Hi, I'd like us to make a floor-standing, air-powered lift assist arm for machining cells, where people still wrestle castings by hand or wait for the crane. Figure on 60 a year. It has to take 141 kg on its end, gripper included, with 2.65 m of reach when the arm is level and 1.04 m of lift, at up to 0.3 m/s. A station handles one weight of part at a time. The part must stay upright the whole way. The roof beams are at 3.8 m, the grippers hang a metre below the arm's end, and they have to get down to conveyors 1.2 m high.

One person steers it with no more than 100 N in any direction, and it stays where it's left. It should go round its post endlessly and serve anything from 0.8 m out. The cells are dusty and have no electricity for it, only plant air at 6.2 bar on a 1/2 NPT pipe. If the air fails or someone hits a stop, the load stays put. The gripper mustn't let go while the part still hangs. If a load is torn off, the arm mustn't fly up.

The floor gets six M20 anchors on a 540 mm circle. Keep the foot within 700 mm across and the whole thing under 400 kg, so that a small forklift can set it. Grippers bolt on with four M10 screws on a 45 mm square. We're a welding and machining shop: no casting patterns or press tools at this number, and our lathes can't swing a large weldment.

# The design

The worst case is the rated load at full reach. 141 kg × 9.81 × 2.65 m gives 3.7 kN m on the post, and I allow 4.8 kN m with the arm's own weight. That moment can point any way round. With the outer arm swung sideways, the same load twists everything between it and the post.

**Balancing the load with air**

A counterweight would need no air, but it is too heavy. The moving arm counts as about 73 kg at the elbow, so 214 kg must be balanced at 1.15 m. On a 0.5 m tail that takes 492 kg, and the limit is 400 for everything. A rope balancer is light, but it swings and cannot hold a part out from its rope. I choose a rigid arm lifted by one air cylinder.

The part has to stay upright, so the lift is a parallelogram: two links, 1,150 mm between pins and 235 mm apart, with an elbow bracket that never tilts. A single beam would need a second, levelling drive. From 24 degrees below level to 30 above, the links lift 1,150 × (0.412 + 0.496) = 1,044 mm.

To serve places close to the post as well as far out, I could run a trolley along a boom, but the boom would always stick out to full reach. An upright elbow with a 1,135 mm forearm folds instead. The forearm hangs under the bracket, so it can swing back below the links.

The cylinder sits above the links and lifts by pulling, so the weight stretches its rod and can't buckle it. Where its pin sits on the lower link matters most. On the link's own centreline, 966 mm out, the pull would be 3.0 times the weight at the bottom and 2.0 at the top. No single pressure could float that, and the bottom would need 6.3 kN. Raised 414 mm on a swan-necked lever, the pin gives 2.22 to 2.35 over the whole travel. The rated load then needs 214 × 9.81 × 2.35 = 4.9 kN. A bought 4.5 inch cylinder with a 25 mm rod and 457 mm stroke pulls 0.62 MPa × 9,770 mm² = 6.06 kN.

**Two joints that turn by hand**

Slew and elbow have no drive. Each housing turns on two tapered roller bearings set back to back. At the slew they stand 161 mm apart between mid-widths, so each takes about 4.8 / 0.161 = 30 kN; at the elbow 1.7 / 0.126 = 13.5 kN. Lip seals keep the dust out.

The spindles are 42CrMo4, turned from prehardened bar. I don't want to weld that steel, so each has a collar held by screws. At the slew, twelve M10 screws on a 122 mm circle carry 2 × 4.8 kN m / (12 × 0.061 m) = 13 kN each. An R4 fillet lies beside each collar, because the bending there reverses as the arm swings. I estimate 250 MPa at the slew's fillet; that is still to be tested.

Free bearings would let the arm drift, so each joint has a phenolic pad, pressed by disc springs with 1.6 kN. At a friction of 0.3 that is 19 N m on the slew's 40 mm radius and 27 N m at the elbow's 55.5 mm. If the post stands 0.2 degrees out of plumb, the load turns the slew with 4.8 kN m × 0.0035 = 17 N m, so it holds only while the friction stays above 17 / (1,600 × 0.04) = 0.27; that has to be measured on the pad.

The elbow stops 155 degrees each way, against a polyurethane buffer on a peg. The load arriving at 0.5 m/s brings 18 J, and about 4 mm of squeeze makes that 9 kN.

The link pivots use sealed needle bearings, 97 mm apart at each pin, because the sideways forearm twists the links. PTFE-lined washers take the side thrust.

**Welded structure, machined afterwards**

The post is 168 × 7 mm pipe with a section modulus of 137 cm³, so the moment gives 35 MPa in the plain tube and, by estimate, 84 MPa at the ends of its hose slot. Its flange top stands at 2,413 mm, which brings the tool flange down to 1.95 m. Six gussets stiffen its foot, with the anchors between them; each anchor sees about 2 × 4.8 / (6 × 0.27) = 6 kN.

Links and forearm are S355 square and rectangular tube with 4.8 mm walls. Plates are laser-cut and need no tooling. The pivot blocks are milled from bar, both lugs bored in one set-up, since that sets the links' spacing.

Welding pulls fits out of true, so I machine them after it. Pivot faces are milled, link bosses are reamed in a jig, and the bearing seats are ground with an orbiting wheel, since the lathes can't swing a whole head or forearm. That asks for plain round seats open from the ends, and flat faces that a cutter can reach. Then the weldments are painted, with the fits masked.

**Air that only ever permits**

Without electricity, the logic is pneumatic. Two regulators on the column set the pressure for an empty and a loaded gripper: 1.7 bar for the bare arm plus 0.023 for each kilogram of gripper (9.81 × 2.3 / 9,770 = 0.0023 MPa), and 4.9 bar at the rated load. The loaded setting passes only while the gripper reports a clamped part; the empty one only when the cylinder's own pressure is low.

A normally shut blocking valve is screwed into the chain of fittings on the cylinder's port, with no hose on the cylinder's side of it. It shuts when its pilot air is lost. A set-down sensor on the same port gives the gripper its release only while the cylinder is under 2.2 bar plus the gripper's share, 0.5 above the empty setting.

At 0.3 m/s the cylinder takes 98 cm² × 13 cm/s = 1.3 l/s, or about 460 Nl/min at 5 bar, so the lift line is 10 mm hose. A six-way rotary union at the slew and a five-way one inside the elbow spindle keep the hoses from winding up. The gripper's bundle runs in clips on the lower link, down the elbow spindle and partly inside the forearm.

**Putting it together**

The slew spindle, with its lower seal and bearing, is bolted to the column. The head drops over it, and a nut with a tab washer sets the preload from above. Pivot blocks, links and elbow bracket follow; the forearm comes up from below and is held by its own nut. The cylinder follows, on two 20 mm pins with circlips, and comes out the same way. Both brake pads can be changed through their set screws' holes.

**Against the brief**

The model that follows still lacks three things I ask for below: the sprung slide, the oil cylinder and the grip valve. They must be worked out and in it before the arm is released.

- Payload 141 kg: 4.9 of 6.06 kN is used at the worst angle. Met on pull; the spindle fillets and the pivot blocks' lugs need a proof load. That holds with the load's centre at the tool flange; a gripper that reaches further out must be rated lower. A proof load won't show fatigue: the bending in the spindle fillets and the post's end welds reverses as the loaded arm goes round, so their life must be worked out before release.
- Reach: 2.65 m with the links level, met. It is 2.50 m at full height.
- Lift 1.04 m: met. Speed 0.3 m/s: to be tested with the real valves.
- Upright load: the parallelogram keeps the bracket level over the whole lift, but post, links and forearm give under the load. How far the part then leans isn't shown; it must be worked out for the forearm straight and square, and the buyer must be asked how much lean the parts allow.
- Roof at 3.8 m: the highest point at full lift is the elbow plate, at 3.42 m. Met.
- Conveyors at 1.2 m need the flange at 2.2 m; it reaches 1.95 m. Met.
- Endless slew: met, as the joint has no stop and every line crosses it through the rotary union. Nearest point 0.8 m: folded, the tip comes within 0.68 m at every height. Met.
- Hand force 100 N: missed straight toward the post; up, down and sideways it is kept by these sums, before seal friction. The loaded setting of 5.0 bar still noted in the model would leave up to 100 N of imbalance at the ends of the lift, by estimate, and the pivots add about 15 N. So I set 4.9 bar, and the note must follow: 0.49 × 9,770 / 2.35 = 2,037 N against 2,099 leaves at most 62 N, or 77 with the pivots. Near level it is far less. That leaves 23 N for the seals and the oil cylinder; their share is to be tested. Sideways the elbow needs (27 + 15) / 1.135 = 37 N. Straight toward the post, a stretched arm gives the hand no lever, and has to be swung aside first; will the buyer accept that?
- Stays where it's left: sideways, by estimate, the twisted links turn the elbow with 15 N m against 27; to be tested, with the base set plumb to 0.1 degree. In height it is missed near the ends of the lift, where the imbalance exceeds the pivots' friction and the arm may creep unless the cylinder's seals hold it. The steering handle needs a grip valve that shuts the blocking valve when let go, by a sixth line through the elbow; how far the trapped air still gives is to be tested.
- Air only, 6.2 bar on 1/2 NPT: met. Dust: the slew, elbow and link bearings are sealed, but the bushes on the cylinder's pins are not; life to be tested.
- Load held on air failure or stop: met in the circuit, with a check valve and a 0.25 l reservoir for the gripper's air; leakage to be tested.
- No release while hanging: missed for light parts. Near full height the sensor's 2.2 bar carries 0.22 × 9,770 / (9.81 × 2.22) = 99 kg at the elbow, 73 of them the bare arm, so a part under about 26 kg passes for set down, and a slightly heavier one with a heavy gripper. The release must also pass a valve on a sprung slide above the jaws, which a hanging part pulls shut; its spring has to be set to each station's part, and its mass comes off the payload. Heavier ones are covered in the circuit, to be tested. Release is also withheld in the lowest 50 mm, where the cylinder's bumper might carry the load.
- No flying up: missed. Both cylinder ends shut, but the trapped air still throws the arm up by as much as 0.45 m, by estimate. A rod lock would stop it, but at full lift only 20 mm of rod is free between gland and jam nut, so it needs a longer rod. This is the design's main weakness. An oil cylinder must go beside the air cylinder, with a valve that shuts against upward travel above working speed; its size and the jolt on the lever have to be worked out.
- Foot 600 mm across, anchors on 540 mm, gripper screws on 45 mm: met.
- Mass under 400 kg: about 340 kg by estimate without the oil cylinder, to be weighed with it.

design.py (build123d, millimetres) builds the pieces and their assembly, and ends with product, the parts list, where each made piece names the folder of its shop programs. Its other words: bodies: what moves as one, the first standing still; joins: how the copies of a body hold; joints: a tree, each at 0 in the pose drawn; holds_by: the pair that keeps a setting, or hand, or load; stops: copies that meet at the end of a range; loops: pins that close a linkage; followers: pushed along until they touch; cables: drawn only; order: each copy with the way it comes from, and how far; show: about six seconds of the product at work; stands: false if it is held, hung or bolted down; mounted: what a wall, door or bench holds; carries: the load of its use; yearly: how many are made in a year; spec: the ratings, loads, sizes and flows of such a product; drives: what moves each axis; tools: tool points with their payload. Part 1 of 4:

FILE: design.py
"""Pneumatic parallel-link lift assist arm on a pedestal: 141 kg, 2.65 m reach, 1.04 m lift."""

from math import acos, asin, atan2, cos, degrees, hypot, pi, radians, sin, tan

from build123d import *


# ---------------------------------------------------------------- common sizes
BREAK, LEAD_IN = 0.5, 1
RIB_T = 10
RUNNING_PLAY, SLIDING_PLAY = 0.05, 0.02  # the second is g6 in a bearing's bore
WELD_PLAY = 0.2
NPT_D = 21.3  # 1/2 NPT on the service unit, where the plant's air comes in
PORT_D, PORT_DEPTH = 20.955, 13  # ISO 228 G1/2 ports in the column and the cylinder
TANK_PORT_D = 13.157  # ISO 228 G1/4 in the air reservoir and for the gauge
PITCH = {4: 0.7, 5: 0.8, 6: 1, 8: 1.25, 10: 1.5, 12: 1.75, 16: 2, 18: 1.5, 20: 1.5, 42: 1.5, 50: 1.5, 75: 2, NPT_D: 1.814, PORT_D: 1.814, TANK_PORT_D: 1.337}
CORE = {4: 3.3, 5: 4.2, 6: 5, 8: 6.8, 10: 8.5, 12: 10.2, 16: 14, 20: 18.5, PORT_D: 19}
CLEAR = {4: 4.5, 5: 5.5, 6: 6.6, 8: 9, 10: 11, 12: 13.5, 16: 17.5}
SINK_HEAD = 2.24  # ISO 10642 head, in thread diameters
RUN_OUT = 2.5  # plain tap drill under a blind thread, in pitches
DOWEL_D, DOWEL_L, DOWEL_IN, DOWEL_CORE = 8, 16, 7, 7.8

# ---------------------------------------------------------------- pedestal
BASE_D, BASE_T, BASE_DRAIN_D = 600, 20, 100
ANCHOR_D, ANCHOR_PCD = 22, 540  # for M20 or 3/4 inch anchors
COLUMN_D, COLUMN_WALL = 168, 7
GUSSETS = 6
GUSSET_H, GUSSET_FOOT, GUSSET_TOE, GUSSET_TOP, GUSSET_TOP_R, GUSSET_KNEE_R = 976, 178, 75, 34, 36, 200
FLANGE_Z, FLANGE_D, FLANGE_T = 2394, 241, 19
FLANGE_BOLTS, FLANGE_PCD, FLANGE_BOLT = 6, 205, 16
FLANGE_CBORE_D, FLANGE_CBORE_H = 26, 10
SOCKET_D, SOCKET_H, REGISTER_D, REGISTER_H = 169, 3, 150, 3
COLUMN_L = FLANGE_Z + SOCKET_H - BASE_T
PAD_W, PAD_H, PAD_R = 45, 95, 4
INLET_Z, INLET_HOLE_D = 1263, 24
SERVICE_ANGLE, SERVICE_Z, SERVICE_PITCH, HANGER_SCREW = 140, 1200, 36, 6
PANEL_Z, PANEL_PAD_Z = 1420, 1570
COLUMN_SLOT_L, COLUMN_SLOT_W = 76, 24  # an upright hose slot behind the panel; its ends bear 84 MPa at the rated load
PANEL_W, PANEL_T, PANEL_BELOW, PANEL_ABOVE, PANEL_R = 140, 5, 170, 200, 8
SHEET_T, SHEET_R = 3, 3
HANGER_W, HANGER_H, HANGER_L, HANGER_HOLE_X, HANGER_HOLE_D, HANGER_SCREW_Z = 60, 75, 72, 42, 43, 45
FILTER_W, FILTER_H, FILTER_BONNET = 53, 44, 42

# ---------------------------------------------------------------- slew and elbow bearings
# ISO 355 tapered roller bearings: bore, outside, width, cone's width, cup's width. The main one of each pair lies at the spindle's shoulder.
SLEW_MAIN, SLEW_BEARING = (85, 130, 29, 29, 22), (75, 130, 27.25, 25, 22)  # 32017 X and 30215
ELBOW_MAIN, ELBOW_BEARING = (60, 95, 23, 23, 17.5), (50, 90, 21.75, 20, 17)  # 32012 X and 30210
SLEW_D, SLEW_CUP_D = SLEW_BEARING[:2]
ELBOW_D, ELBOW_CUP_D = ELBOW_BEARING[:2]
SLEW_SEAL_W, ELBOW_SEAL_W, SEAL_GAP = 12, 10, 3
SLEW_NUT = (98, 88, 13, 8, 3.5)  # KM15: outside, face, height, slot width and depth
ELBOW_NUT = (70, 61, 11, 6, 2.5)  # KM10
SLEW_WASHER_T, ELBOW_WASHER_T = 1.5, 1.25
SLEEVE_PROUD, SLEEVE_PLAY, WAIST, SEAT_OVER, RAMP_L = 1, 0.1, 1, 2, 6
CONE_GRIP, CUP_GRIP = 0.025, 0.035  # m6 under the main cones, N7 round the cups; the cones under the nuts slide
SHOULDER_R = 1.5  # the largest that the cones allow
COLLAR_R = 4  # at each spindle's bolted collar, where the bending reverses as the arm swings
SLEW_BORE, ELBOW_BORE, KEYWAY_L = 40, 36, 30
STEM_L, STEM_FLAT, STEM_SCREW, STEM_SCREW_L, STEM_SCREW_Z = 20, 1, 5, 6, 5  # each swivel's stem is plugged in, and locked by a set screw in the keyway

# ---------------------------------------------------------------- slew spindle and housing
SPINDLE_Z = FLANGE_Z + 2 * FLANGE_T
NECK_D, NECK_H = 100, 29
FOOT_D, FOOT_H, FOOT_PCD, FOOT_BOLTS, FOOT_SCREW = 148, 18, 122, 12, 10  # the spindle's own collar, bolted under its flange: 13 kN a screw
SLEW_END = 26
FOOT_Z = -FLANGE_T - REGISTER_H
SLEW_HOUSING_D, SLEW_HOUSING_L = 150, 219
SLEW_CAGE_D, SLEW_CAGE_L, SLEW_HOUSING_BORE = 118, 8, 110
DRUM_D, DRUM_SEAL_D, DRUM_SEAL_W = 80, 115, 10  # two inner seals keep grease off the brake's drum, and its dust from the rollers
SLEW_HOUSING_Z = SPINDLE_Z + NECK_H
SLEW_INSET = SLEW_SEAL_W + SEAL_GAP
SLEW_SPINDLE_L = NECK_H + SLEW_HOUSING_L + SLEW_END
DRAG_Z, DRAG_REACH, DRAG_BOSS_D = 104, 140, 32
DRAG_SPIGOT_D, DRAG_SPIGOT_L = 22, 30
DRAG_SCREW, DRAG_SCREW_L, DRAG_THREAD_L, DRAG_BORE = 16, 16, 20, 14
DRAG_STEM_D, DRAG_STEM_L, DRAG_SADDLE = 6, 10, 0.5
SPRING_D, SPRING_BORE, SPRING_L = 12.5, 6.2, 11.1  # five nests of three DIN 2093 disc springs, 12 free and 10.5 flat

# ---------------------------------------------------------------- head
HEAD_Z, HEAD_H, HEAD_W, HEAD_T, HEAD_R, HEAD_FRONT = 2500, 600, 184, 20, 15, 132
HEAD_BACK = HEAD_FRONT - HEAD_T
RIB_REAR, RIB_KNEE, RIB_H, RIB_TOP, RIB_TOP_R, RIB_SWEEP_R, RIB_KNEE_R = -15, 180, 565, 22, 20, 950, 60
RIB_VENT, RIB_VENT_L, RIB_VENT_W = (34, 45), 18, 8
WEB_START = 28
TIE_SLOT_L, TIE_SLOT_W, TIE_SLOTS = 26, 8, [(66, 420), (66, 532)]  # slots for hose ties
HEAD_HOLE_D, HEAD_HOLE_Z = 8, 374
TOP_WEB_T = 20
HOSE_X, HOSE_HOLE_D = 84, 22
LIFT_HOSE_Y = 60

# ---------------------------------------------------------------- parallel links
LINK_L, LINK_PITCH, DROOP = 1150, 235, 5.2
LINK_H, LOWER_W, UPPER_W, TUBE_R = 63.5, 63.5, 50.8, 6
LINK_WALL, NOSE, NOSE_CORNER, BOSS_BEVEL = 4.8, 31, 14, 3  # the walls are bevelled, and welded through to the bosses
LINK_CLIP_X = (200, 440, 680)  # the hoses lie in clips on the lower link, whose box stays closed against twist: 88 MPa at their screws
BOSS_D, BOSS_L = 42, 76  # it stands 6.25 proud of the lower link: room for a 4 mm fillet, and a land behind the thrust face
PIN_D, RACE_D, RACE_W, PIVOT_D, PIVOT_W, PIVOT_LIP_D = 25, 30, 18, 42, 17, 39  # sealed needle bearing NA 4905.2RS
THRUST_BORE, THRUST_D, THRUST_T = 32, 54, 1.5  # ISO 6525 thrust washer
SIDE_PLAY, BUSH_GRIP = 0.4, 0.06  # the play takes up the weldments' tolerance
PIVOT_SEAT_D = PIVOT_D - 0.03  # P7: every outer ring is 0.006 to 0.042 tight
BLOCK_H, BLOCK_IN, BLOCK_OUT, BLOCK_T = 350, 25, 72, 14
LUG_R, LUG_T, PIN_OUT = 35, 19, 47
LUG_ROOT_R, LUG_INNER_R = 3, 12  # the lugs bend the strip when the loaded forearm swings aside, most at their inner ends, so their roots are rounded
LUG_IN = BOSS_L / 2 + THRUST_T + SIDE_PLAY
LUG_MIDDLE, LUG_OUT = LUG_IN + LUG_T / 2, LUG_IN + LUG_T
BLOCK_SCREW, BLOCK_COLUMNS, BLOCK_ROW, CBORE_D, CBORE_H = 8, (35, 62), 163, 14.5, 8.5
BLOCK_HOLES = [(x, y) for x in BLOCK_COLUMNS for y in (-BLOCK_ROW, 0, BLOCK_ROW)]
BLOCK_DOWELS = [(LUG_MIDDLE, s * LINK_PITCH / 2) for s in (-1, 1)]
PIN_CAP_D, PIN_CAP_T, PIN_CAP_EDGE, PIN_SCREW = 41, 5, 2, 10
PIN_CAP_PILOT, PIN_CAP_GAP, PIN_THREAD_L = 3, 1, 21
RACE_Z = LUG_IN - (RACE_W - PIVOT_W) / 2
PIN_CAP_Z = LUG_OUT + PIN_CAP_GAP  # the caps clamp the inner rings to the boss, and turn clear of the lugs
PIN_CAP_NECK = PIN_CAP_Z - RACE_Z - RACE_W
PIN_L = 2 * (RACE_Z + RACE_W - PIN_CAP_PILOT - BREAK)
PIN_X, PIN_Z = HEAD_FRONT + PIN_OUT, HEAD_Z + (BLOCK_H - LINK_PITCH) / 2
SLEEVE_X, SLEEVE_L, SLEEVE_H, SLEEVE_T, SLEEVE_R = 76, 410, 76, 6, 2
PLUG_L, PLUG_W, PLUG_INSET, PLUG_PITCH, PLUG_HOLE_INSET = 44, 6, 35, 29, 100

# ---------------------------------------------------------------- lever, from the lower inner pin
SADDLE_X, SADDLE_L, SADDLE_W = 888, 238, 100
CHEEK_T, CHEEK_GAP, CHEEK_L = 8, 55, 226
LEVER_PIN, LEVER_TOP_R = (966, 414), 20
LEVER_KNEE, LEVER_KNEE_R = 165, 70
LEVER_THROAT, LEVER_THROAT_R, LEVER_CHIN, LEVER_CHIN_R = (888, 152), 42, 108, 55
SPACERS, SPACER_D, SPACER_SCREW = [(930, 345), (832, 88), (950, 88)], 16, 6
LEVER_HOLE, LEVER_HOLE_D = (888, 258), 8
SPACER_THREAD_L = 15

# ---------------------------------------------------------------- elbow, from the middle of the disc's underside
ELBOW_PLATE_W, ELBOW_PLATE_T, ELBOW_OUT, DISC_UP = 150, 15, 126, 18
DISC_D, DISC_T, STOP_HOLES, STOP_PCD, STOP_THREAD = 215, 20, 6, 188, 10
HORN_GAP, HORN_H, HORN_L, HORN_TOP, HORN_TOE, HORN_R = 84, 282, 202, 16, 10, 300
COLLAR_D, COLLAR_W, COLLAR_T, COLLAR_SCREW, COLLAR_PITCH = 136, 72, 16, 12, (88, 44)
ELBOW_SLEEVE_D, ELBOW_END = 62, 22
ELBOW_HOUSING_D, ELBOW_HOUSING_L, ELBOW_GAP = 127, 174, 3
ELBOW_LAND_D, ELBOW_HOUSING_BORE = 70, 83
BRAKE_R, BRAKE_SCREW_OUT = 55.5, 4  # the drag pad comes down through collar and disc onto the housing's bare rim
BRAKE_SCREW_Z = DISC_T + COLLAR_T + BRAKE_SCREW_OUT
# The stop stands in the disc's rear hole. The rated load arriving at 0.5 m/s brings 18 J: 9 kN, which squeeze the buffer's wall by 4 of its 15.
# The peg's fitted shank takes the shear, and its foot, drawn up with 60 kN, lifts at 330 N m against the 210 of that blow.
BUFFER_D, BUFFER_L, PEG_FOOT_D, PEG_FOOT_T, PEG_END = 50, 32, 38, 6, 4
PEG_THREAD, PEG_FIT_L, PEG_SHANK_L, PEG_NUT_H = 16, 14, 38, 14.8
BUFFER_Z = PEG_FOOT_T + SHOULDER_R
PEG_HOLE, *SPARE_STOPS = [(-STOP_PCD / 2 * cos(2 * pi * k / STOP_HOLES), STOP_PCD / 2 * sin(2 * pi * k / STOP_HOLES)) for k in range(STOP_HOLES)]
STOP_LUG_W, STOP_LUG_REACH, STOP_LUG_T, STOP_LUG_R, STOP_LUG_DROP = 28, 104, 25, 5, 36
ELBOW_SWING = 180 - degrees(asin((STOP_LUG_W + BUFFER_D) / STOP_PCD))
DRIVE_PIN_R, DRIVE_PIN_L, DRIVE_PIN_IN, OUTLET_ANGLE = 54.5, 50, 15, 128  # turns the swivel's body with the forearm
DRIVE_PIN_SEAT_D = DOWEL_D - 0.02  # reamed undersize: the ISO 2338 m6 pin hangs by its press fit alone
ELBOW_INSET = ELBOW_SEAL_W + SEAL_GAP
ELBOW_FOOT = ELBOW_GAP + ELBOW_HOUSING_L
ELBOW_SPINDLE_L = ELBOW_FOOT + ELBOW_END
FOREARM_W, FOREARM_WALL, FOREARM_REACH, FOREARM_DROP = 76.2, 4.8, 1135, 92
TIP_T, TIP_PITCH, TIP_THREAD = 15, 45, 10
ROOT_HOLE_X, ROOT_HOLE_D, TOOL_X, TOOL_SLOT_L, TOOL_SLOT_W = 118, 22, 1064, 55, 25
SIDE_SLOTS, SIDE_SLOT_L, SIDE_SLOT_W = (150, 620), 80, 24
HOSE_CLIP_ANGLE, HOSE_CLIP_Z, HOSE_CLIP_D, HOSE_CLIP_T = 140, 17, 15, 1.5

# ---------------------------------------------------------------- the bought cylinder and its mountings, along its axis from the rear pin
REAR_Z, REAR_OUT = 3060, 38
BRACKET_W, BRACKET_PITCH, BRACKET_DOWEL_PITCH = 88, 64, 24
EYE_R, EYE_W, EAR_GAP = 20, 32, 33
CLEVIS_PIN_D, EYE_BUSH_D, EYE_BUSH_L, ROD_EYE_BUSH_L = 20, 23, 15, 20  # ISO 3547 bushes
CLEVIS_W = CHEEK_GAP + 2 * CHEEK_T
CLEVIS_PIN_L, CLIP_GROOVE_D, CLIP_GROOVE_W, CLIP_T = 78, 19, 1.3, 1.2  # DIN 471 groove
CLIP_Z = CLEVIS_W / 2 + SIDE_PLAY
CAP_W, CAP_R, REAR_CAP_Z, REAR_CAP_T, FRONT_CAP_T = 122, 6, 28, 36, 38
BARREL_D, BARREL_L, BORE = 120.65, 516, 114.3
BARREL_Z = REAR_CAP_Z + REAR_CAP_T
FRONT_CAP_Z = BARREL_Z + BARREL_L
TIE_D, TIE_PITCH, TIE_IN, TIE_OUT, TIE_THREAD_L, TIE_NUT_H = 10, 95, 16, 10, 20, 8.4
TIE_L = TIE_IN + BARREL_L + FRONT_CAP_T + TIE_OUT
SPIGOT_L, SPIGOT_PLAY, CAP_GROOVE_D, CAP_GROOVE_W = 8, 0.1, 110.3, 3.3  # O-ring 110 x 2.5
BUMPER_D, BUMPER_BORE, BUMPER_T, BUMPER_SINK, BUMPER_BEAD_D, BUMPER_BEAD_W = 90, 70, 4, 2.5, 68.4, 1.2
CUSHION_D, CUSHION_L, CHAMBER_D, CHAMBER_L, CUSHION_SEAL_D, CUSHION_SEAL_W = 34, 24, 36, 24, 44, 7
CUSHION_LIP_D, CUSHION_LIP_T = 41.5, 1.5  # keeps the cushion seal in
PORT_Z, PORT_BORE, BYPASS_D, BYPASS_R = 16, 12, 4, 49.5
NEEDLE_D, NEEDLE_THREAD_L, NEEDLE_TRAVEL, NEEDLE_SEAT, NEEDLE_OPEN, NEEDLE_TAPER = 8, 6, 3, 16.5, 2, 0.4
PISTON_D, PISTON_L, PISTON_LAND = 113.5, 40, 3.5
CUP_GROOVE_D, CUP_GROOVE_W, BAND_GROOVE_D, BAND_W = 102, 7, 111.2, 12
STUB_D, STUB_THREAD, STUB_THREAD_L, STUB_RELIEF = 20, 18, 20, 5
STUB_SEAL_D, STUB_SEAL_W, CUSHION_FLATS, CUSHION_FLATS_L = 23.1, 2.6, 27, 8
ROD_D, ROD_SHORT, ROD_THREAD, ROD_THREAD_L, ROD_FLATS, ROD_FLATS_L = 25, 725, 20, 38, 22, 10
ROD_EYE_L, ROD_EYE_H, ROD_EYE_THREAD_L, ROD_IN, JAM_NUT_H = 55, 32, 28, 23, 10
ROD_EYE_W = 46  # it floats on its pin, which moves 4 sideways when the loaded forearm stands square and twists the links
GLAND_NOSE_D, GLAND_NOSE_L, RING_D, RING_T, RING_SCREW, RING_SCREW_L, RING_PCD = 40, 22, 68, 6, 4, 16, 56
GLAND_PILOT_L, GLAND_FLANGE_D, GLAND_FLANGE_T, GLAND_BORE, RING_THREAD_L = 9, 48, 6, 25.5, 12
ROD_BUSH_D, ROD_BUSH_L, SEAL_LEAD_IN, SEAL_LEAD_ANGLE = 28, 20, 0.8, 20  # seals pass over ramps, as in ISO 3601-2
GLAND_GROOVE_D, GLAND_GROOVE_W, ROD_SEAL_D, ROD_SEAL_Z, ROD_SEAL_W, WIPER_Z, WIPER_W = 33, 2.7, 33, 22, 6.5, 31, 4
GLAND_L = GLAND_PILOT_L + GLAND_FLANGE_T + GLAND_NOSE_L
PISTON_HOME = BARREL_Z + SPIGOT_L + BUMPER_T - BUMPER_SINK
STROKE = BARREL_L - 2 * (PISTON_HOME - BARREL_Z) - PISTON_L
STUB_L = CUSHION_L + PISTON_L + STUB_THREAD_L
ROD_L = ROD_SHORT - ROD_EYE_L + ROD_IN - PISTON_HOME + STUB_THREAD_L

# ---------------------------------------------------------------- air parts: width, height, depth; places and screws as (y, z) on their wall
VALVE_SCREW, VALVE_THREAD_L, FOOT_T, PORT_OUT, PORT_PITCH, COLLAR_L = 5, 10, 5, 28, 12, 10
SUPPLY_HOSE, LIFT_HOSE, TOOL_HOSE, PILOT_HOSE = 12, 10, 8, 4
SMALL_SIZE, SMALL_SCREWS = (36, 36, 38), [(-12, -25), (12, 25)]
SETTER_SIZE, SETTER_SCREWS = (36, 64, 38), [(-12, -39), (12, 39)]
MANIFOLD_SIZE, MANIFOLD_SCREWS = (116, 16, 38), [(-23, -15), (23, 15)]
DISTRIBUTOR_SIZE, DISTRIBUTOR_SCREWS = (44, 30, 50), [(-16, -22), (16, 22)]
SELECTOR_SIZE, SELECTOR_SCREWS = (60, 24, 38), [(0, -19), (0, 19)]
LIFT_VALVE_SIZE, LIFT_VALVE_SCREWS = (46, 60, 54), [(-16, -37), (16, 37)]
TANK_SIZE, TANK_SCREWS = (44, 160, 8), [(-16, -87), (16, 87)]
COUPLING_SIZE, COUPLING_SCREWS = (56, 40, 41), [(-22, -27), (22, 27)]
LIMIT_SCREWS, LIMIT_GUIDE_D, LIMIT_GUIDE_L = [(-12, -25), (0, 25)], 10, 50
PLUNGER_D, PLUNGER_OUT, PLUNGER_TRAVEL = 6, 65, 5  # the cylinder's rear cap presses it 3.8 over the last 95 of the descent; the valve shuts at 2

# On the control panel, from its hose hole
PANEL_COLUMN, LOW_ROW, HIGH_ROW = 46, -72, 60
MANIFOLD_AT = (0, -146)
EMPTY_AT, LOADED_AT, SUPPLY_MONITOR_AT = ((k * PANEL_COLUMN, LOW_ROW) for k in (1, 0, -1))
GATE_AT, RESET_AT, STOP_AT = ((k * PANEL_COLUMN, HIGH_ROW) for k in (1, 0, -1))
PANEL_MOUNTS = [(MANIFOLD_AT, MANIFOLD_SCREWS), (EMPTY_AT, SETTER_SCREWS), (LOADED_AT, SETTER_SCREWS),
                *((at, SMALL_SCREWS) for at in (SUPPLY_MONITOR_AT, GATE_AT, RESET_AT, STOP_AT))]

# On the back of the head
SWIVEL_D, SWIVEL_H, SWIVEL_LUG_Z, SWIVEL_LUG_W, SWIVEL_LUG_R = 56, 88, 16, 10, 60
ARM_W, ARM_H, ARM_SCREWS, FORK_FLOAT, FORK_PLAY = 86, 38, [(-35, 26), (35, 26)], 4, 0.6
ARM_Z = SPINDLE_Z + SLEW_SPINDLE_L + SWIVEL_LUG_Z
DISTRIBUTOR_AT, LIFT_VALVE_AT, SELECTOR_AT, PILOT_MONITOR_AT, LIMIT_AT = (45, 2880), (45, 2975), (-30, 2880), (-6, 2945), (-50, 3004)
HEAD_MOUNTS = [((0, ARM_Z), ARM_SCREWS), (DISTRIBUTOR_AT, DISTRIBUTOR_SCREWS), (SELECTOR_AT, SELECTOR_SCREWS),
               (PILOT_MONITOR_AT, SMALL_SCREWS), (LIFT_VALVE_AT, LIFT_VALVE_SCREWS), (LIMIT_AT, LIMIT_SCREWS)]

# On the forearm's far side: y down, z out from the elbow
TANK_AT, COUPLING_AT = (-6, 885), (0, TOOL_X)
FOREARM_MOUNTS = [(TANK_AT, TANK_SCREWS), (COUPLING_AT, COUPLING_SCREWS)]
PANEL_HOLES, VALVE_HOLES, FOREARM_HOLES = ([(y + u, z + v) for (y, z), holes in mounts for u, v in holes] for mounts in (PANEL_MOUNTS, HEAD_MOUNTS, FOREARM_MOUNTS))

# The bundle to the tool, as diameter and place in its section: air, stop, held, permit, down
TOOL_LINES = [(TOOL_HOSE, 3.2, 0), (PILOT_HOSE, 0.1, -5.2), (PILOT_HOSE, -2.5, -2), (PILOT_HOSE, -2.5, 2), (PILOT_HOSE, 0.1, 5.2)]
HOSE_UP = 48  # it crosses this high over the lower pins
HEAD_HOSE_HOLES = [(0, PIN_Z - HEAD_Z + HOSE_UP), (LIFT_HOSE_Y, REAR_Z - HEAD_Z)]
SUPPLY_BAR, PAYLOAD = 6.2, 141


# ================================================================ sketches and features
def half_section(*corners):
    """The half section of a turned piece: corners (diameter, z), with a chamfer as third size."""
    with BuildSketch(Plane.XZ) as section:
        Polygon(*[(d / 2, z) for d, z, *_ in corners], align=None)
        for d, z, *size in corners:
            if size:
                chamfer(section.vertices().sort_by_distance((d / 2, z, 0))[0], size[0])
    return section.sketch


def ring_section(outside, bore, length, edge=BREAK, start=0):
    """The half section of a plain ring or sleeve with broken edges."""
    return half_section((bore, start, edge), (outside, start, edge), (outside, start + length, edge), (bore, start + length, edge))


def tube_section(width, height, wall, radius, x):
    """A rectangular tube's section across the x axis."""
    with BuildSketch(Plane.YZ.offset(x)) as section:
        RectangleRounded(width, height, radius)
        RectangleRounded(width - 2 * wall, height - 2 * wall, radius - wall, mode=Mode.SUBTRACT)
    return section.sketch


def blind_thread(d, depth):
    """A tapped hole with its run-out, at the current places."""
    Hole(d / 2, depth)
    Hole(CORE[d] / 2, depth + RUN_OUT * PITCH[d])


def dowel_hole(depth, d=DOWEL_D):
    """A reamed blind hole with its drilled end, at the current places."""
    Hole(d / 2, depth)
    Hole(DOWEL_CORE / 2, depth + 1)


def countersunk(d, depth=None):
    """A hole for an ISO 10642 screw, at the current places."""
    CounterSinkHole(CLEAR[d] / 2, SINK_HEAD * d / 2, depth, counter_sink_angle=90)


def facing(point, way):
    """A place whose z axis looks along way."""
    return Plane(point, z_dir=way).location


def tangent_point(point, centre, radius, side):
    """Where the line from a point touches a circle, on its left (1) or right (-1)."""
    angle = atan2(point[1] - centre[1], point[0] - centre[0]) - side * acos(radius / hypot(point[0] - centre[0], point[1] - centre[1]))
    return centre[0] + radius * cos(angle), centre[1] + radius * sin(angle)


def round_corner(sketch, point, radius):
    fillet(sketch.vertices().sort_by_distance((*point, 0))[0], radius)


def both_sides(points):
    return [(side * x, y) for side in (-1, 1) for x, y in points]


def square(pitch_x, pitch_y=None):
    return [(u * pitch_x / 2, v * (pitch_y or pitch_x) / 2) for u, v in ((-1, -1), (1, -1), (1, 1), (-1, 1))]


def circle(diameter, count, start=0):
    return [(diameter / 2 * cos(a), diameter / 2 * sin(a)) for a in (radians(start + 360 * k / count) for k in range(count))]


UP = (Align.CENTER, Align.CENTER, Align.MIN)
DOWN = (Align.CENTER, Align.CENTER, Align.MAX)
FOOT_HOLES = circle(FOOT_PCD, FOOT_BOLTS, 180 / FOOT_BOLTS)


# ================================================================ pedestal
def make_base_plate():
    with BuildPart() as part:
        with BuildSketch():
            Circle(BASE_D / 2)
            Circle(BASE_DRAIN_D / 2, mode=Mode.SUBTRACT)
            with PolarLocations(ANCHOR_PCD / 2, GUSSETS, start_angle=180 / GUSSETS):
                Circle(ANCHOR_D / 2, mode=Mode.SUBTRACT)
        extrude(amount=BASE_T)
    return part.part


def make_column():
    with BuildPart() as part:
        with BuildSketch():
            Circle(COLUMN_D / 2)
            Circle(COLUMN_D / 2 - COLUMN_WALL, mode=Mode.SUBTRACT)
        extrude(amount=COLUMN_L)
        with Locations(Rot(0, 0, -SERVICE_ANGLE) * facing((0, COLUMN_D / 2, INLET_Z - BASE_T), (0, 1, 0))):
            Hole(INLET_HOLE_D / 2, 2 * COLUMN_WALL)
        with BuildSketch(Plane.YZ):
            with Locations((0, PANEL_Z - BASE_T)):
                SlotOverall(COLUMN_SLOT_L, COLUMN_SLOT_W, rotation=90)
        extrude(amount=COLUMN_D, mode=Mode.SUBTRACT)
    return part.part


def make_base_gusset():
    with BuildPart() as part:
        with BuildSketch() as outline:
            Polygon((0, 0), (GUSSET_FOOT, 0), (GUSSET_FOOT, GUSSET_TOE), (GUSSET_TOP, GUSSET_H), (0, GUSSET_H), align=None)
            round_corner(outline, (GUSSET_FOOT, GUSSET_TOE), GUSSET_KNEE_R)
            round_corner(outline, (GUSSET_TOP, GUSSET_H), GUSSET_TOP_R)
        extrude(amount=RIB_T)
    return part.part


def make_column_flange():
    with BuildPart() as part:
        revolve(half_section((SOCKET_D, 0), (FLANGE_D, 0, LEAD_IN), (FLANGE_D, FLANGE_T, BREAK), (REGISTER_D, FLANGE_T, BREAK), (REGISTER_D, SOCKET_H), (SOCKET_D, SOCKET_H)), Axis.Z)
        with Locations((0, 0, FLANGE_T)), PolarLocations(FLANGE_PCD / 2, FLANGE_BOLTS):
            Hole(FLANGE_BOLT / 2)
    return part.part


def make_inlet_pad():
    with BuildPart() as part:
        with BuildSketch():
            RectangleRounded(PAD_W, PAD_H, PAD_R)
        extrude(amount=RIB_T)
        Hole(PORT_D / 2)
    return part.part


def make_service_pad():
    with BuildPart() as part:
        with BuildSketch():
            RectangleRounded(PAD_W, PAD_H, PAD_R)
        extrude(amount=RIB_T)
        with GridLocations(0, SERVICE_PITCH, 1, 2):
            Hole(HANGER_SCREW / 2)
    return part.part


def make_control_panel():  # its tongue lies under the filter's hanger
    tongue = PANEL_Z - SERVICE_Z + HANGER_SCREW_Z
    with BuildPart() as part:
        with BuildSketch():
            with Locations((0, (PANEL_ABOVE - PANEL_BELOW) / 2)):
                RectangleRounded(PANEL_W, PANEL_ABOVE + PANEL_BELOW, PANEL_R)
            RectangleRounded(HANGER_W, tongue, PANEL_R, align=(Align.CENTER, Align.MAX))
        extrude(amount=PANEL_T)
        Hole(HOSE_HOLE_D / 2)
        with Locations(*[(0, z - PANEL_Z) for z in (SERVICE_Z, PANEL_PAD_Z)]), GridLocations(0, SERVICE_PITCH, 1, 2):
            Hole(CLEAR[HANGER_SCREW] / 2)
        with Locations(*PANEL_HOLES):
            Hole(VALVE_SCREW / 2)
    return part.part


def angle_section(start, corner, height):
    """A bent strip's section: flat from x = start, and up at x = corner, its outer face."""
    way = 1 if corner > start else -1
    with BuildSketch(Plane.XZ) as section:
        Polygon((start, 0), (corner, 0), (corner, height), (corner - way * SHEET_T, height), (corner - way * SHEET_T, SHEET_T), (start, SHEET_T), align=None)
        round_corner(section, (corner, 0), SHEET_R + SHEET_T)
        round_corner(section, (corner - way * SHEET_T, SHEET_T), SHEET_R)
    return section.sketch


def make_filter_hanger():
    with BuildPart() as part:
        extrude(angle_section(HANGER_L, 0, HANGER_H), HANGER_W / 2, both=True)
        with Locations((HANGER_HOLE_X, 0, 0)):
            Hole(HANGER_HOLE_D / 2)
        with Locations(*[facing((SHEET_T, 0, HANGER_SCREW_Z + s * SERVICE_PITCH / 2), (1, 0, 0)) for s in (-1, 1)]):
            Hole(CLEAR[HANGER_SCREW] / 2)
    return part.part


# ================================================================ slew joint
def make_spindle_flange():
    spigot = REGISTER_D - 2 * RUNNING_PLAY
    with BuildPart() as part:
        revolve(half_section(
            (NECK_D, -REGISTER_H, COLLAR_R + BREAK), (spigot, -REGISTER_H, BREAK), (spigot, 0),
            (FLANGE_D, 0, BREAK), (FLANGE_D, FLANGE_T, LEAD_IN), (NECK_D, FLANGE_T, SHOULDER_R + BREAK)), Axis.Z)
        with Locations((0, 0, FLANGE_T)):
            with PolarLocations(FLANGE_PCD / 2, FLANGE_BOLTS):
                CounterBoreHole(CLEAR[FLANGE_BOLT] / 2, FLANGE_CBORE_D / 2, FLANGE_CBORE_H)
            with Locations(*FOOT_HOLES):
                Hole(FOOT_SCREW / 2)
    return part.part


def keyway(d, end, nut):
    """The slot for a tab washer's tongue, in the threaded end of a spindle."""
    *_, width, depth = nut
    with BuildSketch(Plane.YZ.offset(d / 2 - depth)) as slot:
        with Locations((0, end)):
            SlotOverall(2 * KEYWAY_L, width, rotation=90)
    return slot.sketch


def round_shoulder(part, d, z, radius=SHOULDER_R):
    fillet([e for e in part.edges().filter_by(GeomType.CIRCLE) if abs(e.radius - d / 2) < 1e-6 and abs(e.arc_center.Z - z) < 1e-6], radius)


def stem_screw_hole(d, z):
    """The tapped hole for the set screw that locks a swivel's stem."""
    with Locations(facing((d / 2, 0, z), (1, 0, 0))):
        Hole(STEM_SCREW / 2, d / 2)


def make_slew_spindle():
    shoulder, upper = NECK_H + SLEW_INSET, NECK_H + SLEW_HOUSING_L - SLEW_INSET
    main_to, seat_from = shoulder + SLEW_MAIN[3], upper - SLEW_BEARING[3] - SEAT_OVER
    neck, main, seat, bottom, end = NECK_D - RUNNING_PLAY, SLEW_MAIN[0] + CONE_GRIP, SLEW_D - SLIDING_PLAY, FOOT_Z - FOOT_H, SLEW_SPINDLE_L
    with BuildPart() as part:
        revolve(half_section(
            (SLEW_BORE, bottom, 3), (FOOT_D, bottom, LEAD_IN), (FOOT_D, FOOT_Z, BREAK), (neck, FOOT_Z), (neck, shoulder, LEAD_IN), (main, shoulder),
            (main, main_to), (DRUM_D, main_to + RAMP_L), (DRUM_D, seat_from - RAMP_L), (seat, seat_from),
            (seat, end - SLEW_END - SEAT_OVER), (SLEW_D, end - SLEW_END), (SLEW_D, end, 1.5), (SLEW_BORE, end, LEAD_IN)), Axis.Z)
        round_shoulder(part, neck, FOOT_Z, COLLAR_R)
        round_shoulder(part, main, shoulder)
        with Locations(*FOOT_HOLES):
            Hole(CLEAR[FOOT_SCREW] / 2)
        extrude(keyway(SLEW_D, end, SLEW_NUT), SLEW_D / 2, mode=Mode.SUBTRACT)
        stem_screw_hole(SLEW_D, end - STEM_SCREW_Z)
    return part.part


def make_slew_sleeve():
    with BuildPart() as part:
        revolve(ring_section(NECK_D, SLEW_D + SLEEVE_PLAY, SLEW_INSET + SLEEVE_PROUD), Axis.Z)
    return part.part


def drum_seal_depth(bearing):
    """How deep an inner seal's shoulder lies under the housing's end."""
    return SLEW_INSET + bearing[2] + SLEW_CAGE_L + DRUM_SEAL_W


def make_slew_housing():
    bore, top = SLEW_CUP_D - CUP_GRIP, SLEW_HOUSING_L

    def steps(bearing):
        seat, seal = SLEW_INSET + bearing[2], drum_seal_depth(bearing)
        return [(bore, 0, LEAD_IN), (bore, seat), (SLEW_CAGE_D, seat), (SLEW_CAGE_D, seal - DRUM_SEAL_W - 3),
                (DRUM_SEAL_D, seal - DRUM_SEAL_W), (DRUM_SEAL_D, seal), (SLEW_HOUSING_BORE, seal)]

    with BuildPart() as part:
        revolve(half_section(
            (SLEW_HOUSING_D, 0, LEAD_IN), (SLEW_HOUSING_D, top, LEAD_IN),
            *[(d, top - z, *edge) for d, z, *edge in steps(SLEW_BEARING)], *steps(SLEW_MAIN)[::-1]), Axis.Z)
        with Locations(facing((-SLEW_HOUSING_D / 2, 0, DRAG_Z), (-1, 0, 0))):
            Hole(DRAG_SPIGOT_D / 2, SLEW_HOUSING_D / 4)
    return part.part


def make_drag_boss():
    top, spigot = DRAG_REACH - SLEW_HOUSING_D / 2, DRAG_SPIGOT_D - WELD_PLAY
    with BuildPart() as part:
        revolve(half_section(
            (DRAG_BORE, -DRAG_SPIGOT_L), (spigot, -DRAG_SPIGOT_L, BREAK), (spigot, 0), (DRAG_BOSS_D, 0), (DRAG_BOSS_D, top, 2),
            (DRAG_SCREW, top), (DRAG_SCREW, top - DRAG_THREAD_L), (DRAG_BORE, top - DRAG_THREAD_L)), Axis.Z)
    return part.part


def drag_pad_section(start, reach):
    """A pad that rubs at z = 0, under a set screw that ends at z = reach; its stem guides the disc springs."""
    d, length = DRAG_BORE - 2 * RUNNING_PLAY, reach - DRAG_SCREW_L - SPRING_L
    return half_section((0, start), (d, start), (d, length, BREAK), (DRAG_STEM_D, length), (DRAG_STEM_D, length + DRAG_STEM_L, BREAK), (0, length + DRAG_STEM_L))


def make_slew_drag_pad():
    with BuildPart() as part:
        revolve(drag_pad_section(-DRAG_SADDLE, DRAG_REACH - DRUM_D / 2), Axis.Z)
        with Locations((0, 0, -DRUM_D / 2)):
            Cylinder(DRUM_D / 2, 2 * DRAG_BORE, rotation=(0, 90, 0), mode=Mode.SUBTRACT)
    return part.part


def make_elbow_drag_pad():
    with BuildPart() as part:
        revolve(drag_pad_section(0, ELBOW_GAP + BRAKE_SCREW_Z), Axis.Z)
    return part.part


def make_drag_spring():
    with BuildPart() as part:
        Cylinder(SPRING_D / 2, SPRING_L, align=UP)
        Hole(SPRING_BORE / 2)
    return part.part


# ================================================================ head
def make_head_plate():
    middle, rear = BLOCK_H / 2, REAR_Z - HEAD_Z
    with BuildPart() as part:
        with BuildSketch() as outline:
            Rectangle(HEAD_W, HEAD_H, align=(Align.CENTER, Align.MIN))
            fillet(outline.vertices().group_by(Axis.Y)[-1], HEAD_R)
            with Locations(*HEAD_HOSE_HOLES):
                Circle(HOSE_HOLE_D / 2, mode=Mode.SUBTRACT)
            with Locations(*both_sides(TIE_SLOTS)):
                SlotOverall(TIE_SLOT_L, TIE_SLOT_W, rotation=90, mode=Mode.SUBTRACT)
        extrude(amount=HEAD_T)
        with Locations((0, HEAD_HOLE_Z)):
            Hole(HEAD_HOLE_D / 2)
        with Locations((LIMIT_AT[0], LIMIT_AT[1] - HEAD_Z)):
            Hole(CLEAR[LIMIT_GUIDE_D] / 2)
        with Locations((0, middle, HEAD_T)):
            with Locations(*both_sides(BLOCK_HOLES)):
                Hole(BLOCK_SCREW / 2)
            with Locations(*both_sides(BLOCK_DOWELS)):
                dowel_hole(DOWEL_IN + 1)
        with Locations((0, rear, HEAD_T)):
            with Locations(*square(BRACKET_PITCH)):
                Hole(BLOCK_SCREW / 2)
            with GridLocations(0, BRACKET_DOWEL_PITCH, 1, 2):
                dowel_hole(DOWEL_IN + 1)
        with Locations(*[(y, z - HEAD_Z, 0) for y, z in VALVE_HOLES]):
            blind_thread(VALVE_SCREW, VALVE_THREAD_L + 1)
    return part.part


def make_head_rib():
    knee, top = (RIB_REAR, RIB_KNEE), (HEAD_BACK - RIB_TOP, RIB_H)
    with BuildPart() as part:
        with BuildSketch() as outline:
            with BuildLine():
                Polyline(knee, (RIB_REAR, 0), (HEAD_BACK, 0), (HEAD_BACK, RIB_H), top)
                RadiusArc(top, knee, RIB_SWEEP_R)
            make_face()
            round_corner(outline, knee, RIB_KNEE_R)
            round_corner(outline, top, RIB_TOP_R)
            with Locations(RIB_VENT):
                SlotOverall(RIB_VENT_L, RIB_VENT_W, mode=Mode.SUBTRACT)
        extrude(amount=RIB_T)
    return part.part


def web_outline():
    with BuildSketch() as outline:
        with Locations((WEB_START, 0)):
            Rectangle(HEAD_BACK - WEB_START, SLEW_HOUSING_D, align=(Align.MIN, Align.CENTER))
        Circle(SLEW_HOUSING_D / 2, mode=Mode.SUBTRACT)
    return outline.sketch


def make_bottom_web():
    with BuildPart() as part:
        extrude(web_outline(), RIB_T)
    return part.part


def make_top_web():
    with BuildPart() as part:
        extrude(web_outline(), TOP_WEB_T)
        with BuildSketch():
            with Locations((SLEW_HOUSING_D / 2, 0)):
                SlotCenterToCenter(2 * (HOSE_X - SLEW_HOUSING_D / 2), HOSE_HOLE_D)
        extrude(amount=TOP_WEB_T, mode=Mode.SUBTRACT)
    return part.part


def make_torque_arm():  # its fork turns the swivel's body with the head, and lets it float every other way
    with BuildPart() as part:
        extrude(angle_section(SWIVEL_D / 2 + FORK_FLOAT, HEAD_BACK, ARM_H), ARM_W / 2, both=True)
        Box(2 * (SWIVEL_LUG_R + FORK_FLOAT), SWIVEL_LUG_W + FORK_PLAY, SHEET_T, align=UP, mode=Mode.SUBTRACT)
        with Locations((HOSE_X, 0, 0)):
            Hole(HOSE_HOLE_D / 2)
        with Locations(*[facing((HEAD_BACK, y, z), (1, 0, 0)) for y, z in ARM_SCREWS]):
            Hole(CLEAR[VALVE_SCREW] / 2, 2 * SHEET_T)
    return part.part


def lug_outline(plane, radius, height, bore):
    """An eye on a straight root, standing on y = 0."""
    with BuildSketch(plane) as outline:
        Rectangle(2 * radius, height, align=(Align.CENTER, Align.MIN))
        with Locations((0, height)):
            Circle(radius)
            Circle(bore / 2, mode=Mode.SUBTRACT)
    return outline.sketch


def break_mouths(part, radius, size=BREAK):
    """Chamfers both ends of every bore of that radius."""
    chamfer([e for e in part.edges().filter_by(GeomType.CIRCLE) if abs(e.radius - radius) < 1e-6 and e.is_closed], size)


def make_pivot_block():
    with BuildPart() as part:
        with BuildSketch(Plane.YZ) as outline:
            Rectangle(BLOCK_H, BLOCK_T, align=(Align.CENTER, Align.MIN))
            for side in (-1, 1):
                with Locations((side * LINK_PITCH / 2, 0)):
                    add(lug_outline(Plane.XY, LUG_R, PIN_OUT, PIVOT_LIP_D))
                round_corner(outline, (side * (LINK_PITCH / 2 - LUG_R), BLOCK_T), LUG_INNER_R)
                round_corner(outline, (side * (LINK_PITCH / 2 + LUG_R), BLOCK_T), LUG_ROOT_R)
        extrude(amount=BLOCK_OUT)
        with BuildSketch(Plane.XZ) as section:
            with Locations((BLOCK_IN, 0)):
                Rectangle(BLOCK_OUT - BLOCK_IN, BLOCK_T, align=Align.MIN)
            with Locations((LUG_IN, 0)):
                Rectangle(LUG_T, 2 * PIN_OUT, align=Align.MIN)
            for x in (LUG_IN, LUG_OUT):
                round_corner(section, (x, BLOCK_T), LUG_ROOT_R)
        extrude(amount=BLOCK_H, both=True, mode=Mode.INTERSECT)
        with Locations(*[facing((LUG_IN, side * LINK_PITCH / 2, PIN_OUT), (-1, 0, 0)) for side in (-1, 1)]):
            CounterSinkHole(PIVOT_SEAT_D / 2, PIVOT_SEAT_D / 2 + BREAK, PIVOT_W, counter_sink_angle=90)
        with Locations((0, 0, BLOCK_T)), Locations(*BLOCK_HOLES):
            CounterBoreHole(CLEAR[BLOCK_SCREW] / 2, CBORE_D / 2, CBORE_H)
        with Locations(*BLOCK_DOWELS):
            dowel_hole(DOWEL_L - DOWEL_IN + 1)
    return part.part


def make_cylinder_bracket():
    with BuildPart() as part:
        Box(BRACKET_W, BRACKET_W, BLOCK_T, align=UP)
        extrude(lug_outline(Plane.YZ, EYE_R, REAR_OUT, EYE_BUSH_D), EYE_W / 2, both=True)
        break_mouths(part, EYE_BUSH_D / 2)
        with Locations((0, 0, BLOCK_T)), Locations(*square(BRACKET_PITCH)):
            CounterBoreHole(CLEAR[BLOCK_SCREW] / 2, CBORE_D / 2, CBORE_H)
        with GridLocations(0, BRACKET_DOWEL_PITCH, 1, 2):
            dowel_hole(DOWEL_L - DOWEL_IN + 1)
    return part.part


# ================================================================ links and lever
def link_outline():
    """A link from the side: both noses clear the pivot blocks over the whole lift."""
    top, end = LINK_H / 2, LINK_L + NOSE_CORNER
    with BuildSketch(Plane.XZ) as outline:
        with BuildLine():
            ThreePointArc((-NOSE_CORNER, top), (-NOSE, 0), (-NOSE_CORNER, -top))
            Line((-NOSE_CORNER, -top), (end, -top))
            ThreePointArc((end, -top), (LINK_L + NOSE, 0), (end, top))
            Line((end, top), (-NOSE_CORNER, top))
        make_face()
    return outline.sketch


def link_tube(width):
    radius = (BOSS_D + WELD_PLAY) / 2
    with BuildPart() as part:
        extrude(tube_section(width, LINK_H, LINK_WALL, TUBE_R, -NOSE), LINK_L + 2 * NOSE)
        extrude(link_outline(), width, both=True, mode=Mode.INTERSECT)
        with Locations(*[facing((x, side * width / 2, 0), (0, side, 0)) for x in (0, LINK_L) for side in (-1, 1)]):
            CounterSinkHole(radius, radius + BOSS_BEVEL, width / 2, counter_sink_angle=90)
    return part.part


def make_lower_tube():
    with BuildPart() as part:
        add(link_tube(LOWER_W))
        with Locations(*[(x, 0, LINK_H / 2) for x in LINK_CLIP_X]):
            Hole(VALVE_SCREW / 2, 2 * LINK_WALL)
    return part.part


def make_upper_tube():
    return link_tube(UPPER_W)


def make_link_sleeve():
    """One of the sleeve's two side plates, plug welded to the upper link."""
    with BuildPart() as part:
        with BuildSketch():
            RectangleRounded(SLEEVE_L, SLEEVE_H, SLEEVE_R)
            with GridLocations(SLEEVE_L - 2 * PLUG_INSET, PLUG_PITCH, 2, 2):
                SlotOverall(PLUG_L, PLUG_W, mode=Mode.SUBTRACT)
            with GridLocations(SLEEVE_L - 2 * PLUG_HOLE_INSET, 0, 2, 1):
                Circle(PLUG_W / 2, mode=Mode.SUBTRACT)
        extrude(amount=SLEEVE_T)
    return part.part


def make_link_boss():
    """Its spigots carry the thrust washers, and space the bearings' inner rings."""
    spigot, end = THRUST_BORE - 2 * RUNNING_PLAY, BOSS_L / 2
    half = [(BOSS_D, end, BREAK), (spigot, end), (spigot, RACE_Z, 0.3), (PIN_D, RACE_Z, BREAK)]
    with BuildPart() as part:
        revolve(half_section(*half, *[(d, -z, *edge) for d, z, *edge in half[::-1]]), Axis.Z)
    return part.part


def make_link_pin():
    d = PIN_D - SLIDING_PLAY
    with BuildPart() as part:
        revolve(half_section((0, -PIN_L / 2), (d, -PIN_L / 2, LEAD_IN), (d, PIN_L / 2, LEAD_IN), (0, PIN_L / 2)), Axis.Z)
        Hole(CORE[PIN_SCREW] / 2)
        with Locations((0, 0, -PIN_L / 2), (0, 0, PIN_L / 2)):
            Hole(PIN_SCREW / 2, PIN_THREAD_L)
    return part.part

def make_pin_cap():
    pilot, neck, end = PIN_D - WELD_PLAY, RACE_D - BREAK, -PIN_CAP_NECK - PIN_CAP_PILOT
    with BuildPart() as part:
        revolve(half_section(
            (0, end), (pilot, end, BREAK), (pilot, -PIN_CAP_NECK), (neck, -PIN_CAP_NECK), (neck, 0),
            (PIN_CAP_D, 0), (PIN_CAP_D, PIN_CAP_T, PIN_CAP_EDGE), (0, PIN_CAP_T)), Axis.Z)
        with Locations((0, 0, PIN_CAP_T)):
            countersunk(PIN_SCREW)
    return part.part


def make_saddle_plate():
    with BuildPart() as part:
        with BuildSketch():
            RectangleRounded(SADDLE_L, SADDLE_W, 2)
        extrude(amount=RIB_T)
    return part.part


def lever_cheek(outside):
    """The swan-necked cheek; its screw heads sink into the face at z = outside."""
    foot, rear, front = LINK_H / 2 + RIB_T, SADDLE_X - CHEEK_L / 2, SADDLE_X + CHEEK_L / 2
    knee, chin = (rear, LEVER_KNEE), (front, LEVER_CHIN)
    nape, brow = tangent_point(knee, LEVER_PIN, LEVER_TOP_R, 1), tangent_point(LEVER_THROAT, LEVER_PIN, LEVER_TOP_R, -1)
    with BuildPart() as part:
        with BuildSketch() as outline:
            with BuildLine():
                Polyline(nape, knee, (rear, foot), (front, foot), chin, LEVER_THROAT, brow)
                ThreePointArc(brow, (LEVER_PIN[0], LEVER_PIN[1] + LEVER_TOP_R), nape)
            make_face()
            for corner, radius in ((knee, LEVER_KNEE_R), (LEVER_THROAT, LEVER_THROAT_R), (chin, LEVER_CHIN_R)):
                round_corner(outline, corner, radius)
        extrude(amount=CHEEK_T)
        with Locations(LEVER_PIN):
            Hole(CLEVIS_PIN_D / 2)
        with Locations(LEVER_HOLE):
            Hole(LEVER_HOLE_D / 2)
        with Locations(*[facing((x, y, outside), (0, 0, 1 if outside else -1)) for x, y in SPACERS]):
            countersunk(SPACER_SCREW)
    return part.part


def make_near_cheek():
    return lever_cheek(CHEEK_T)


def make_far_cheek():
    return lever_cheek(0)


def make_lever_spacer():
    with BuildPart() as part:
        revolve(half_section((0, -CHEEK_GAP / 2), (SPACER_D, -CHEEK_GAP / 2, BREAK), (SPACER_D, CHEEK_GAP / 2, BREAK), (0, CHEEK_GAP / 2)), Axis.Z)
        with Locations((0, 0, -CHEEK_GAP / 2), (0, 0, CHEEK_GAP / 2)):
            blind_thread(SPACER_SCREW, SPACER_THREAD_L)
    return part.part


# ================================================================ elbow and forearm
def make_elbow_plate():
    with BuildPart() as part:
        with BuildSketch():
            Rectangle(ELBOW_PLATE_W, BLOCK_H)
            with Locations((0, HOSE_UP - LINK_PITCH / 2)):
                Circle(HOSE_HOLE_D / 2, mode=Mode.SUBTRACT)
        extrude(amount=ELBOW_PLATE_T)
        with Locations(*both_sides(BLOCK_HOLES)):
            Hole(BLOCK_SCREW / 2)
        with Locations(*both_sides(BLOCK_DOWELS)):
            dowel_hole(DOWEL_IN + 1)
    return part.part


def make_elbow_disc():
    with BuildPart() as part:
        Cylinder(DISC_D / 2, DISC_T, align=UP)
        Hole(ELBOW_LAND_D / 2)
        chamfer(part.edges().filter_by(GeomType.CIRCLE).group_by(Axis.Z)[-1].sort_by(SortBy.RADIUS)[0], COLLAR_R + BREAK)
        with Locations(*square(*COLLAR_PITCH)):
            Hole(COLLAR_SCREW / 2)
        with Locations(*SPARE_STOPS):
            Hole(STOP_THREAD / 2)
        with Locations(facing((*PEG_HOLE, 0), (0, 0, -1))):
            CounterSinkHole(PEG_THREAD / 2, PEG_THREAD / 2 + BREAK, counter_sink_angle=90)
        with Locations((BRAKE_R, 0, DISC_T)):
            CounterSinkHole(DRAG_BORE / 2, DRAG_BORE / 2 + BREAK, counter_sink_angle=90)
    return part.part


def make_elbow_shelf():
    with BuildPart() as part:
        with BuildSketch():
            with Locations((-ELBOW_OUT, 0)):
                Rectangle(ELBOW_OUT - DISC_D / 3, ELBOW_PLATE_W, align=(Align.MIN, Align.CENTER))
            Circle(DISC_D / 2, mode=Mode.SUBTRACT)
        extrude(amount=RIB_T)
    return part.part


def make_elbow_gusset():
    toe, top = (HORN_L, HORN_TOE), (HORN_TOP, HORN_H)
    with BuildPart() as part:
        with BuildSketch():
            with BuildLine():
                Polyline(top, (0, HORN_H), (0, 0), (HORN_L, 0), toe)
                RadiusArc(toe, top, HORN_R)
            make_face()
        extrude(amount=RIB_T)
    return part.part


def make_elbow_spindle():
    shoulder, lower = -ELBOW_GAP - ELBOW_INSET, -ELBOW_FOOT + ELBOW_INSET
    main_to, seat_from, waist = shoulder - ELBOW_MAIN[3], lower + ELBOW_BEARING[3] + SEAT_OVER, ELBOW_MAIN[0] - WAIST
    land, main, seat, end, top = ELBOW_LAND_D - RUNNING_PLAY, ELBOW_MAIN[0] + CONE_GRIP, ELBOW_D - SLIDING_PLAY, -ELBOW_SPINDLE_L, DISC_T + COLLAR_T
    with BuildPart() as part:
        revolve(half_section(
            (ELBOW_BORE, end, LEAD_IN), (ELBOW_D, end, 1.5), (ELBOW_D, end + ELBOW_END), (seat, end + ELBOW_END + SEAT_OVER),
            (seat, seat_from), (waist, seat_from + 2 * RAMP_L), (waist, main_to - SEAT_OVER), (main, main_to), (main, shoulder),
            (land, shoulder, LEAD_IN), (land, DISC_T), (COLLAR_D, DISC_T), (COLLAR_D, top, LEAD_IN), (ELBOW_BORE, top, 3)), Axis.Z)
        round_shoulder(part, land, DISC_T, COLLAR_R)
        round_shoulder(part, main, shoulder)
        Box(2 * COLLAR_D, COLLAR_W, 3 * ELBOW_SPINDLE_L, mode=Mode.INTERSECT)
        with Locations(*square(*COLLAR_PITCH)):
            Hole(CLEAR[COLLAR_SCREW] / 2)
        with Locations((BRAKE_R, 0)):
            Hole(DRAG_SCREW / 2)
        extrude(keyway(ELBOW_D, end, ELBOW_NUT), ELBOW_D / 2, mode=Mode.SUBTRACT)
        stem_screw_hole(ELBOW_D, end + STEM_SCREW_Z)
    return part.part


def make_elbow_sleeve():
    with BuildPart() as part:
        revolve(ring_section(ELBOW_SLEEVE_D, ELBOW_D + SLEEVE_PLAY, ELBOW_INSET + SLEEVE_PROUD), Axis.Z)
    return part.part


def make_elbow_housing():
    top, upper, lower = ELBOW_HOUSING_L, ELBOW_MAIN[1] - CUP_GRIP, ELBOW_CUP_D - CUP_GRIP
    upper_seat, lower_seat = top - ELBOW_INSET - ELBOW_MAIN[2], ELBOW_INSET + ELBOW_BEARING[2]
    with BuildPart() as part:
        revolve(half_section(
            (lower, 0, LEAD_IN), (ELBOW_HOUSING_D, 0, LEAD_IN), (ELBOW_HOUSING_D, top, LEAD_IN), (upper, top, LEAD_IN),
            (upper, upper_seat), (ELBOW_HOUSING_BORE, upper_seat), (ELBOW_HOUSING_BORE, lower_seat), (lower, lower_seat)), Axis.Z)
        with Locations(*circle(2 * DRIVE_PIN_R, 1, OUTLET_ANGLE)):
            dowel_hole(DRIVE_PIN_IN + 1, DRIVE_PIN_SEAT_D)
        with Locations(Rot(0, 0, HOSE_CLIP_ANGLE) * facing((ELBOW_HOUSING_D / 2, 0, HOSE_CLIP_Z), (1, 0, 0))):
            blind_thread(VALVE_SCREW, VALVE_THREAD_L + 1)
    return part.part


def make_stop_lug():
    root = (ELBOW_HOUSING_D ** 2 - STOP_LUG_W ** 2) ** 0.5 / 2
    with BuildPart() as part:
        with BuildSketch() as outline:
            with BuildLine():
                Polyline((root, -STOP_LUG_W / 2), (STOP_LUG_REACH, -STOP_LUG_W / 2), (STOP_LUG_REACH, STOP_LUG_W / 2), (root, STOP_LUG_W / 2))
                ThreePointArc((root, STOP_LUG_W / 2), (ELBOW_HOUSING_D / 2, 0), (root, -STOP_LUG_W / 2))
            make_face()
            fillet(outline.vertices().group_by(Axis.X)[-1], STOP_LUG_R)
        extrude(amount=STOP_LUG_T)
    return part.part


def make_stop_peg():  # its foot bears on the disc at z = 0, and a circlip keeps the buffer on
    d, shank, groove = CLEVIS_PIN_D - RUNNING_PLAY, PEG_THREAD - SLIDING_PLAY, BUFFER_Z + BUFFER_L
    with BuildPart() as part:
        revolve(half_section(
            (0, -PEG_SHANK_L), (PEG_THREAD, -PEG_SHANK_L, 1.5), (PEG_THREAD, -PEG_FIT_L - SEAT_OVER), (shank, -PEG_FIT_L), (shank, 0),
            (PEG_FOOT_D, 0, BREAK), (PEG_FOOT_D, PEG_FOOT_T, BREAK), (d, PEG_FOOT_T), (d, groove + PEG_END, LEAD_IN), (0, groove + PEG_END)), Axis.Z)
        round_shoulder(part, d, PEG_FOOT_T)
        revolve(groove_section(CLIP_GROOVE_D, CLEVIS_PIN_D, groove, CLIP_GROOVE_W), Axis.Z, mode=Mode.SUBTRACT)
    return part.part


def make_forearm_tube():
    with BuildPart() as part:
        extrude(tube_section(FOREARM_W, FOREARM_W, FOREARM_WALL, TUBE_R, 0), FOREARM_REACH - TIP_T)
        Cylinder(ELBOW_HOUSING_D / 2, 2 * FOREARM_W, mode=Mode.SUBTRACT)
        with BuildSketch():
            with Locations((ROOT_HOLE_X, 0)):
                Circle(ROOT_HOLE_D / 2)
            with Locations((TOOL_X, 0)):
                SlotOverall(TOOL_SLOT_L, TOOL_SLOT_W)
        extrude(amount=-FOREARM_W, mode=Mode.SUBTRACT)
        with BuildSketch(Plane.XZ):
            with Locations(*[(x, 0) for x in SIDE_SLOTS]):
                SlotOverall(SIDE_SLOT_L, SIDE_SLOT_W)
            with Locations(*[(x, -down) for down, x in FOREARM_HOLES]):
                Circle(VALVE_SCREW / 2)
        extrude(amount=-FOREARM_W, mode=Mode.SUBTRACT)
    return part.part


def make_tip_plate():
    with BuildPart() as part:
        with BuildSketch():
            RectangleRounded(FOREARM_W, FOREARM_W, TUBE_R)
        extrude(amount=TIP_T)
        with Locations(*square(TIP_PITCH)):
            Hole(TIP_THREAD / 2)
    return part.part
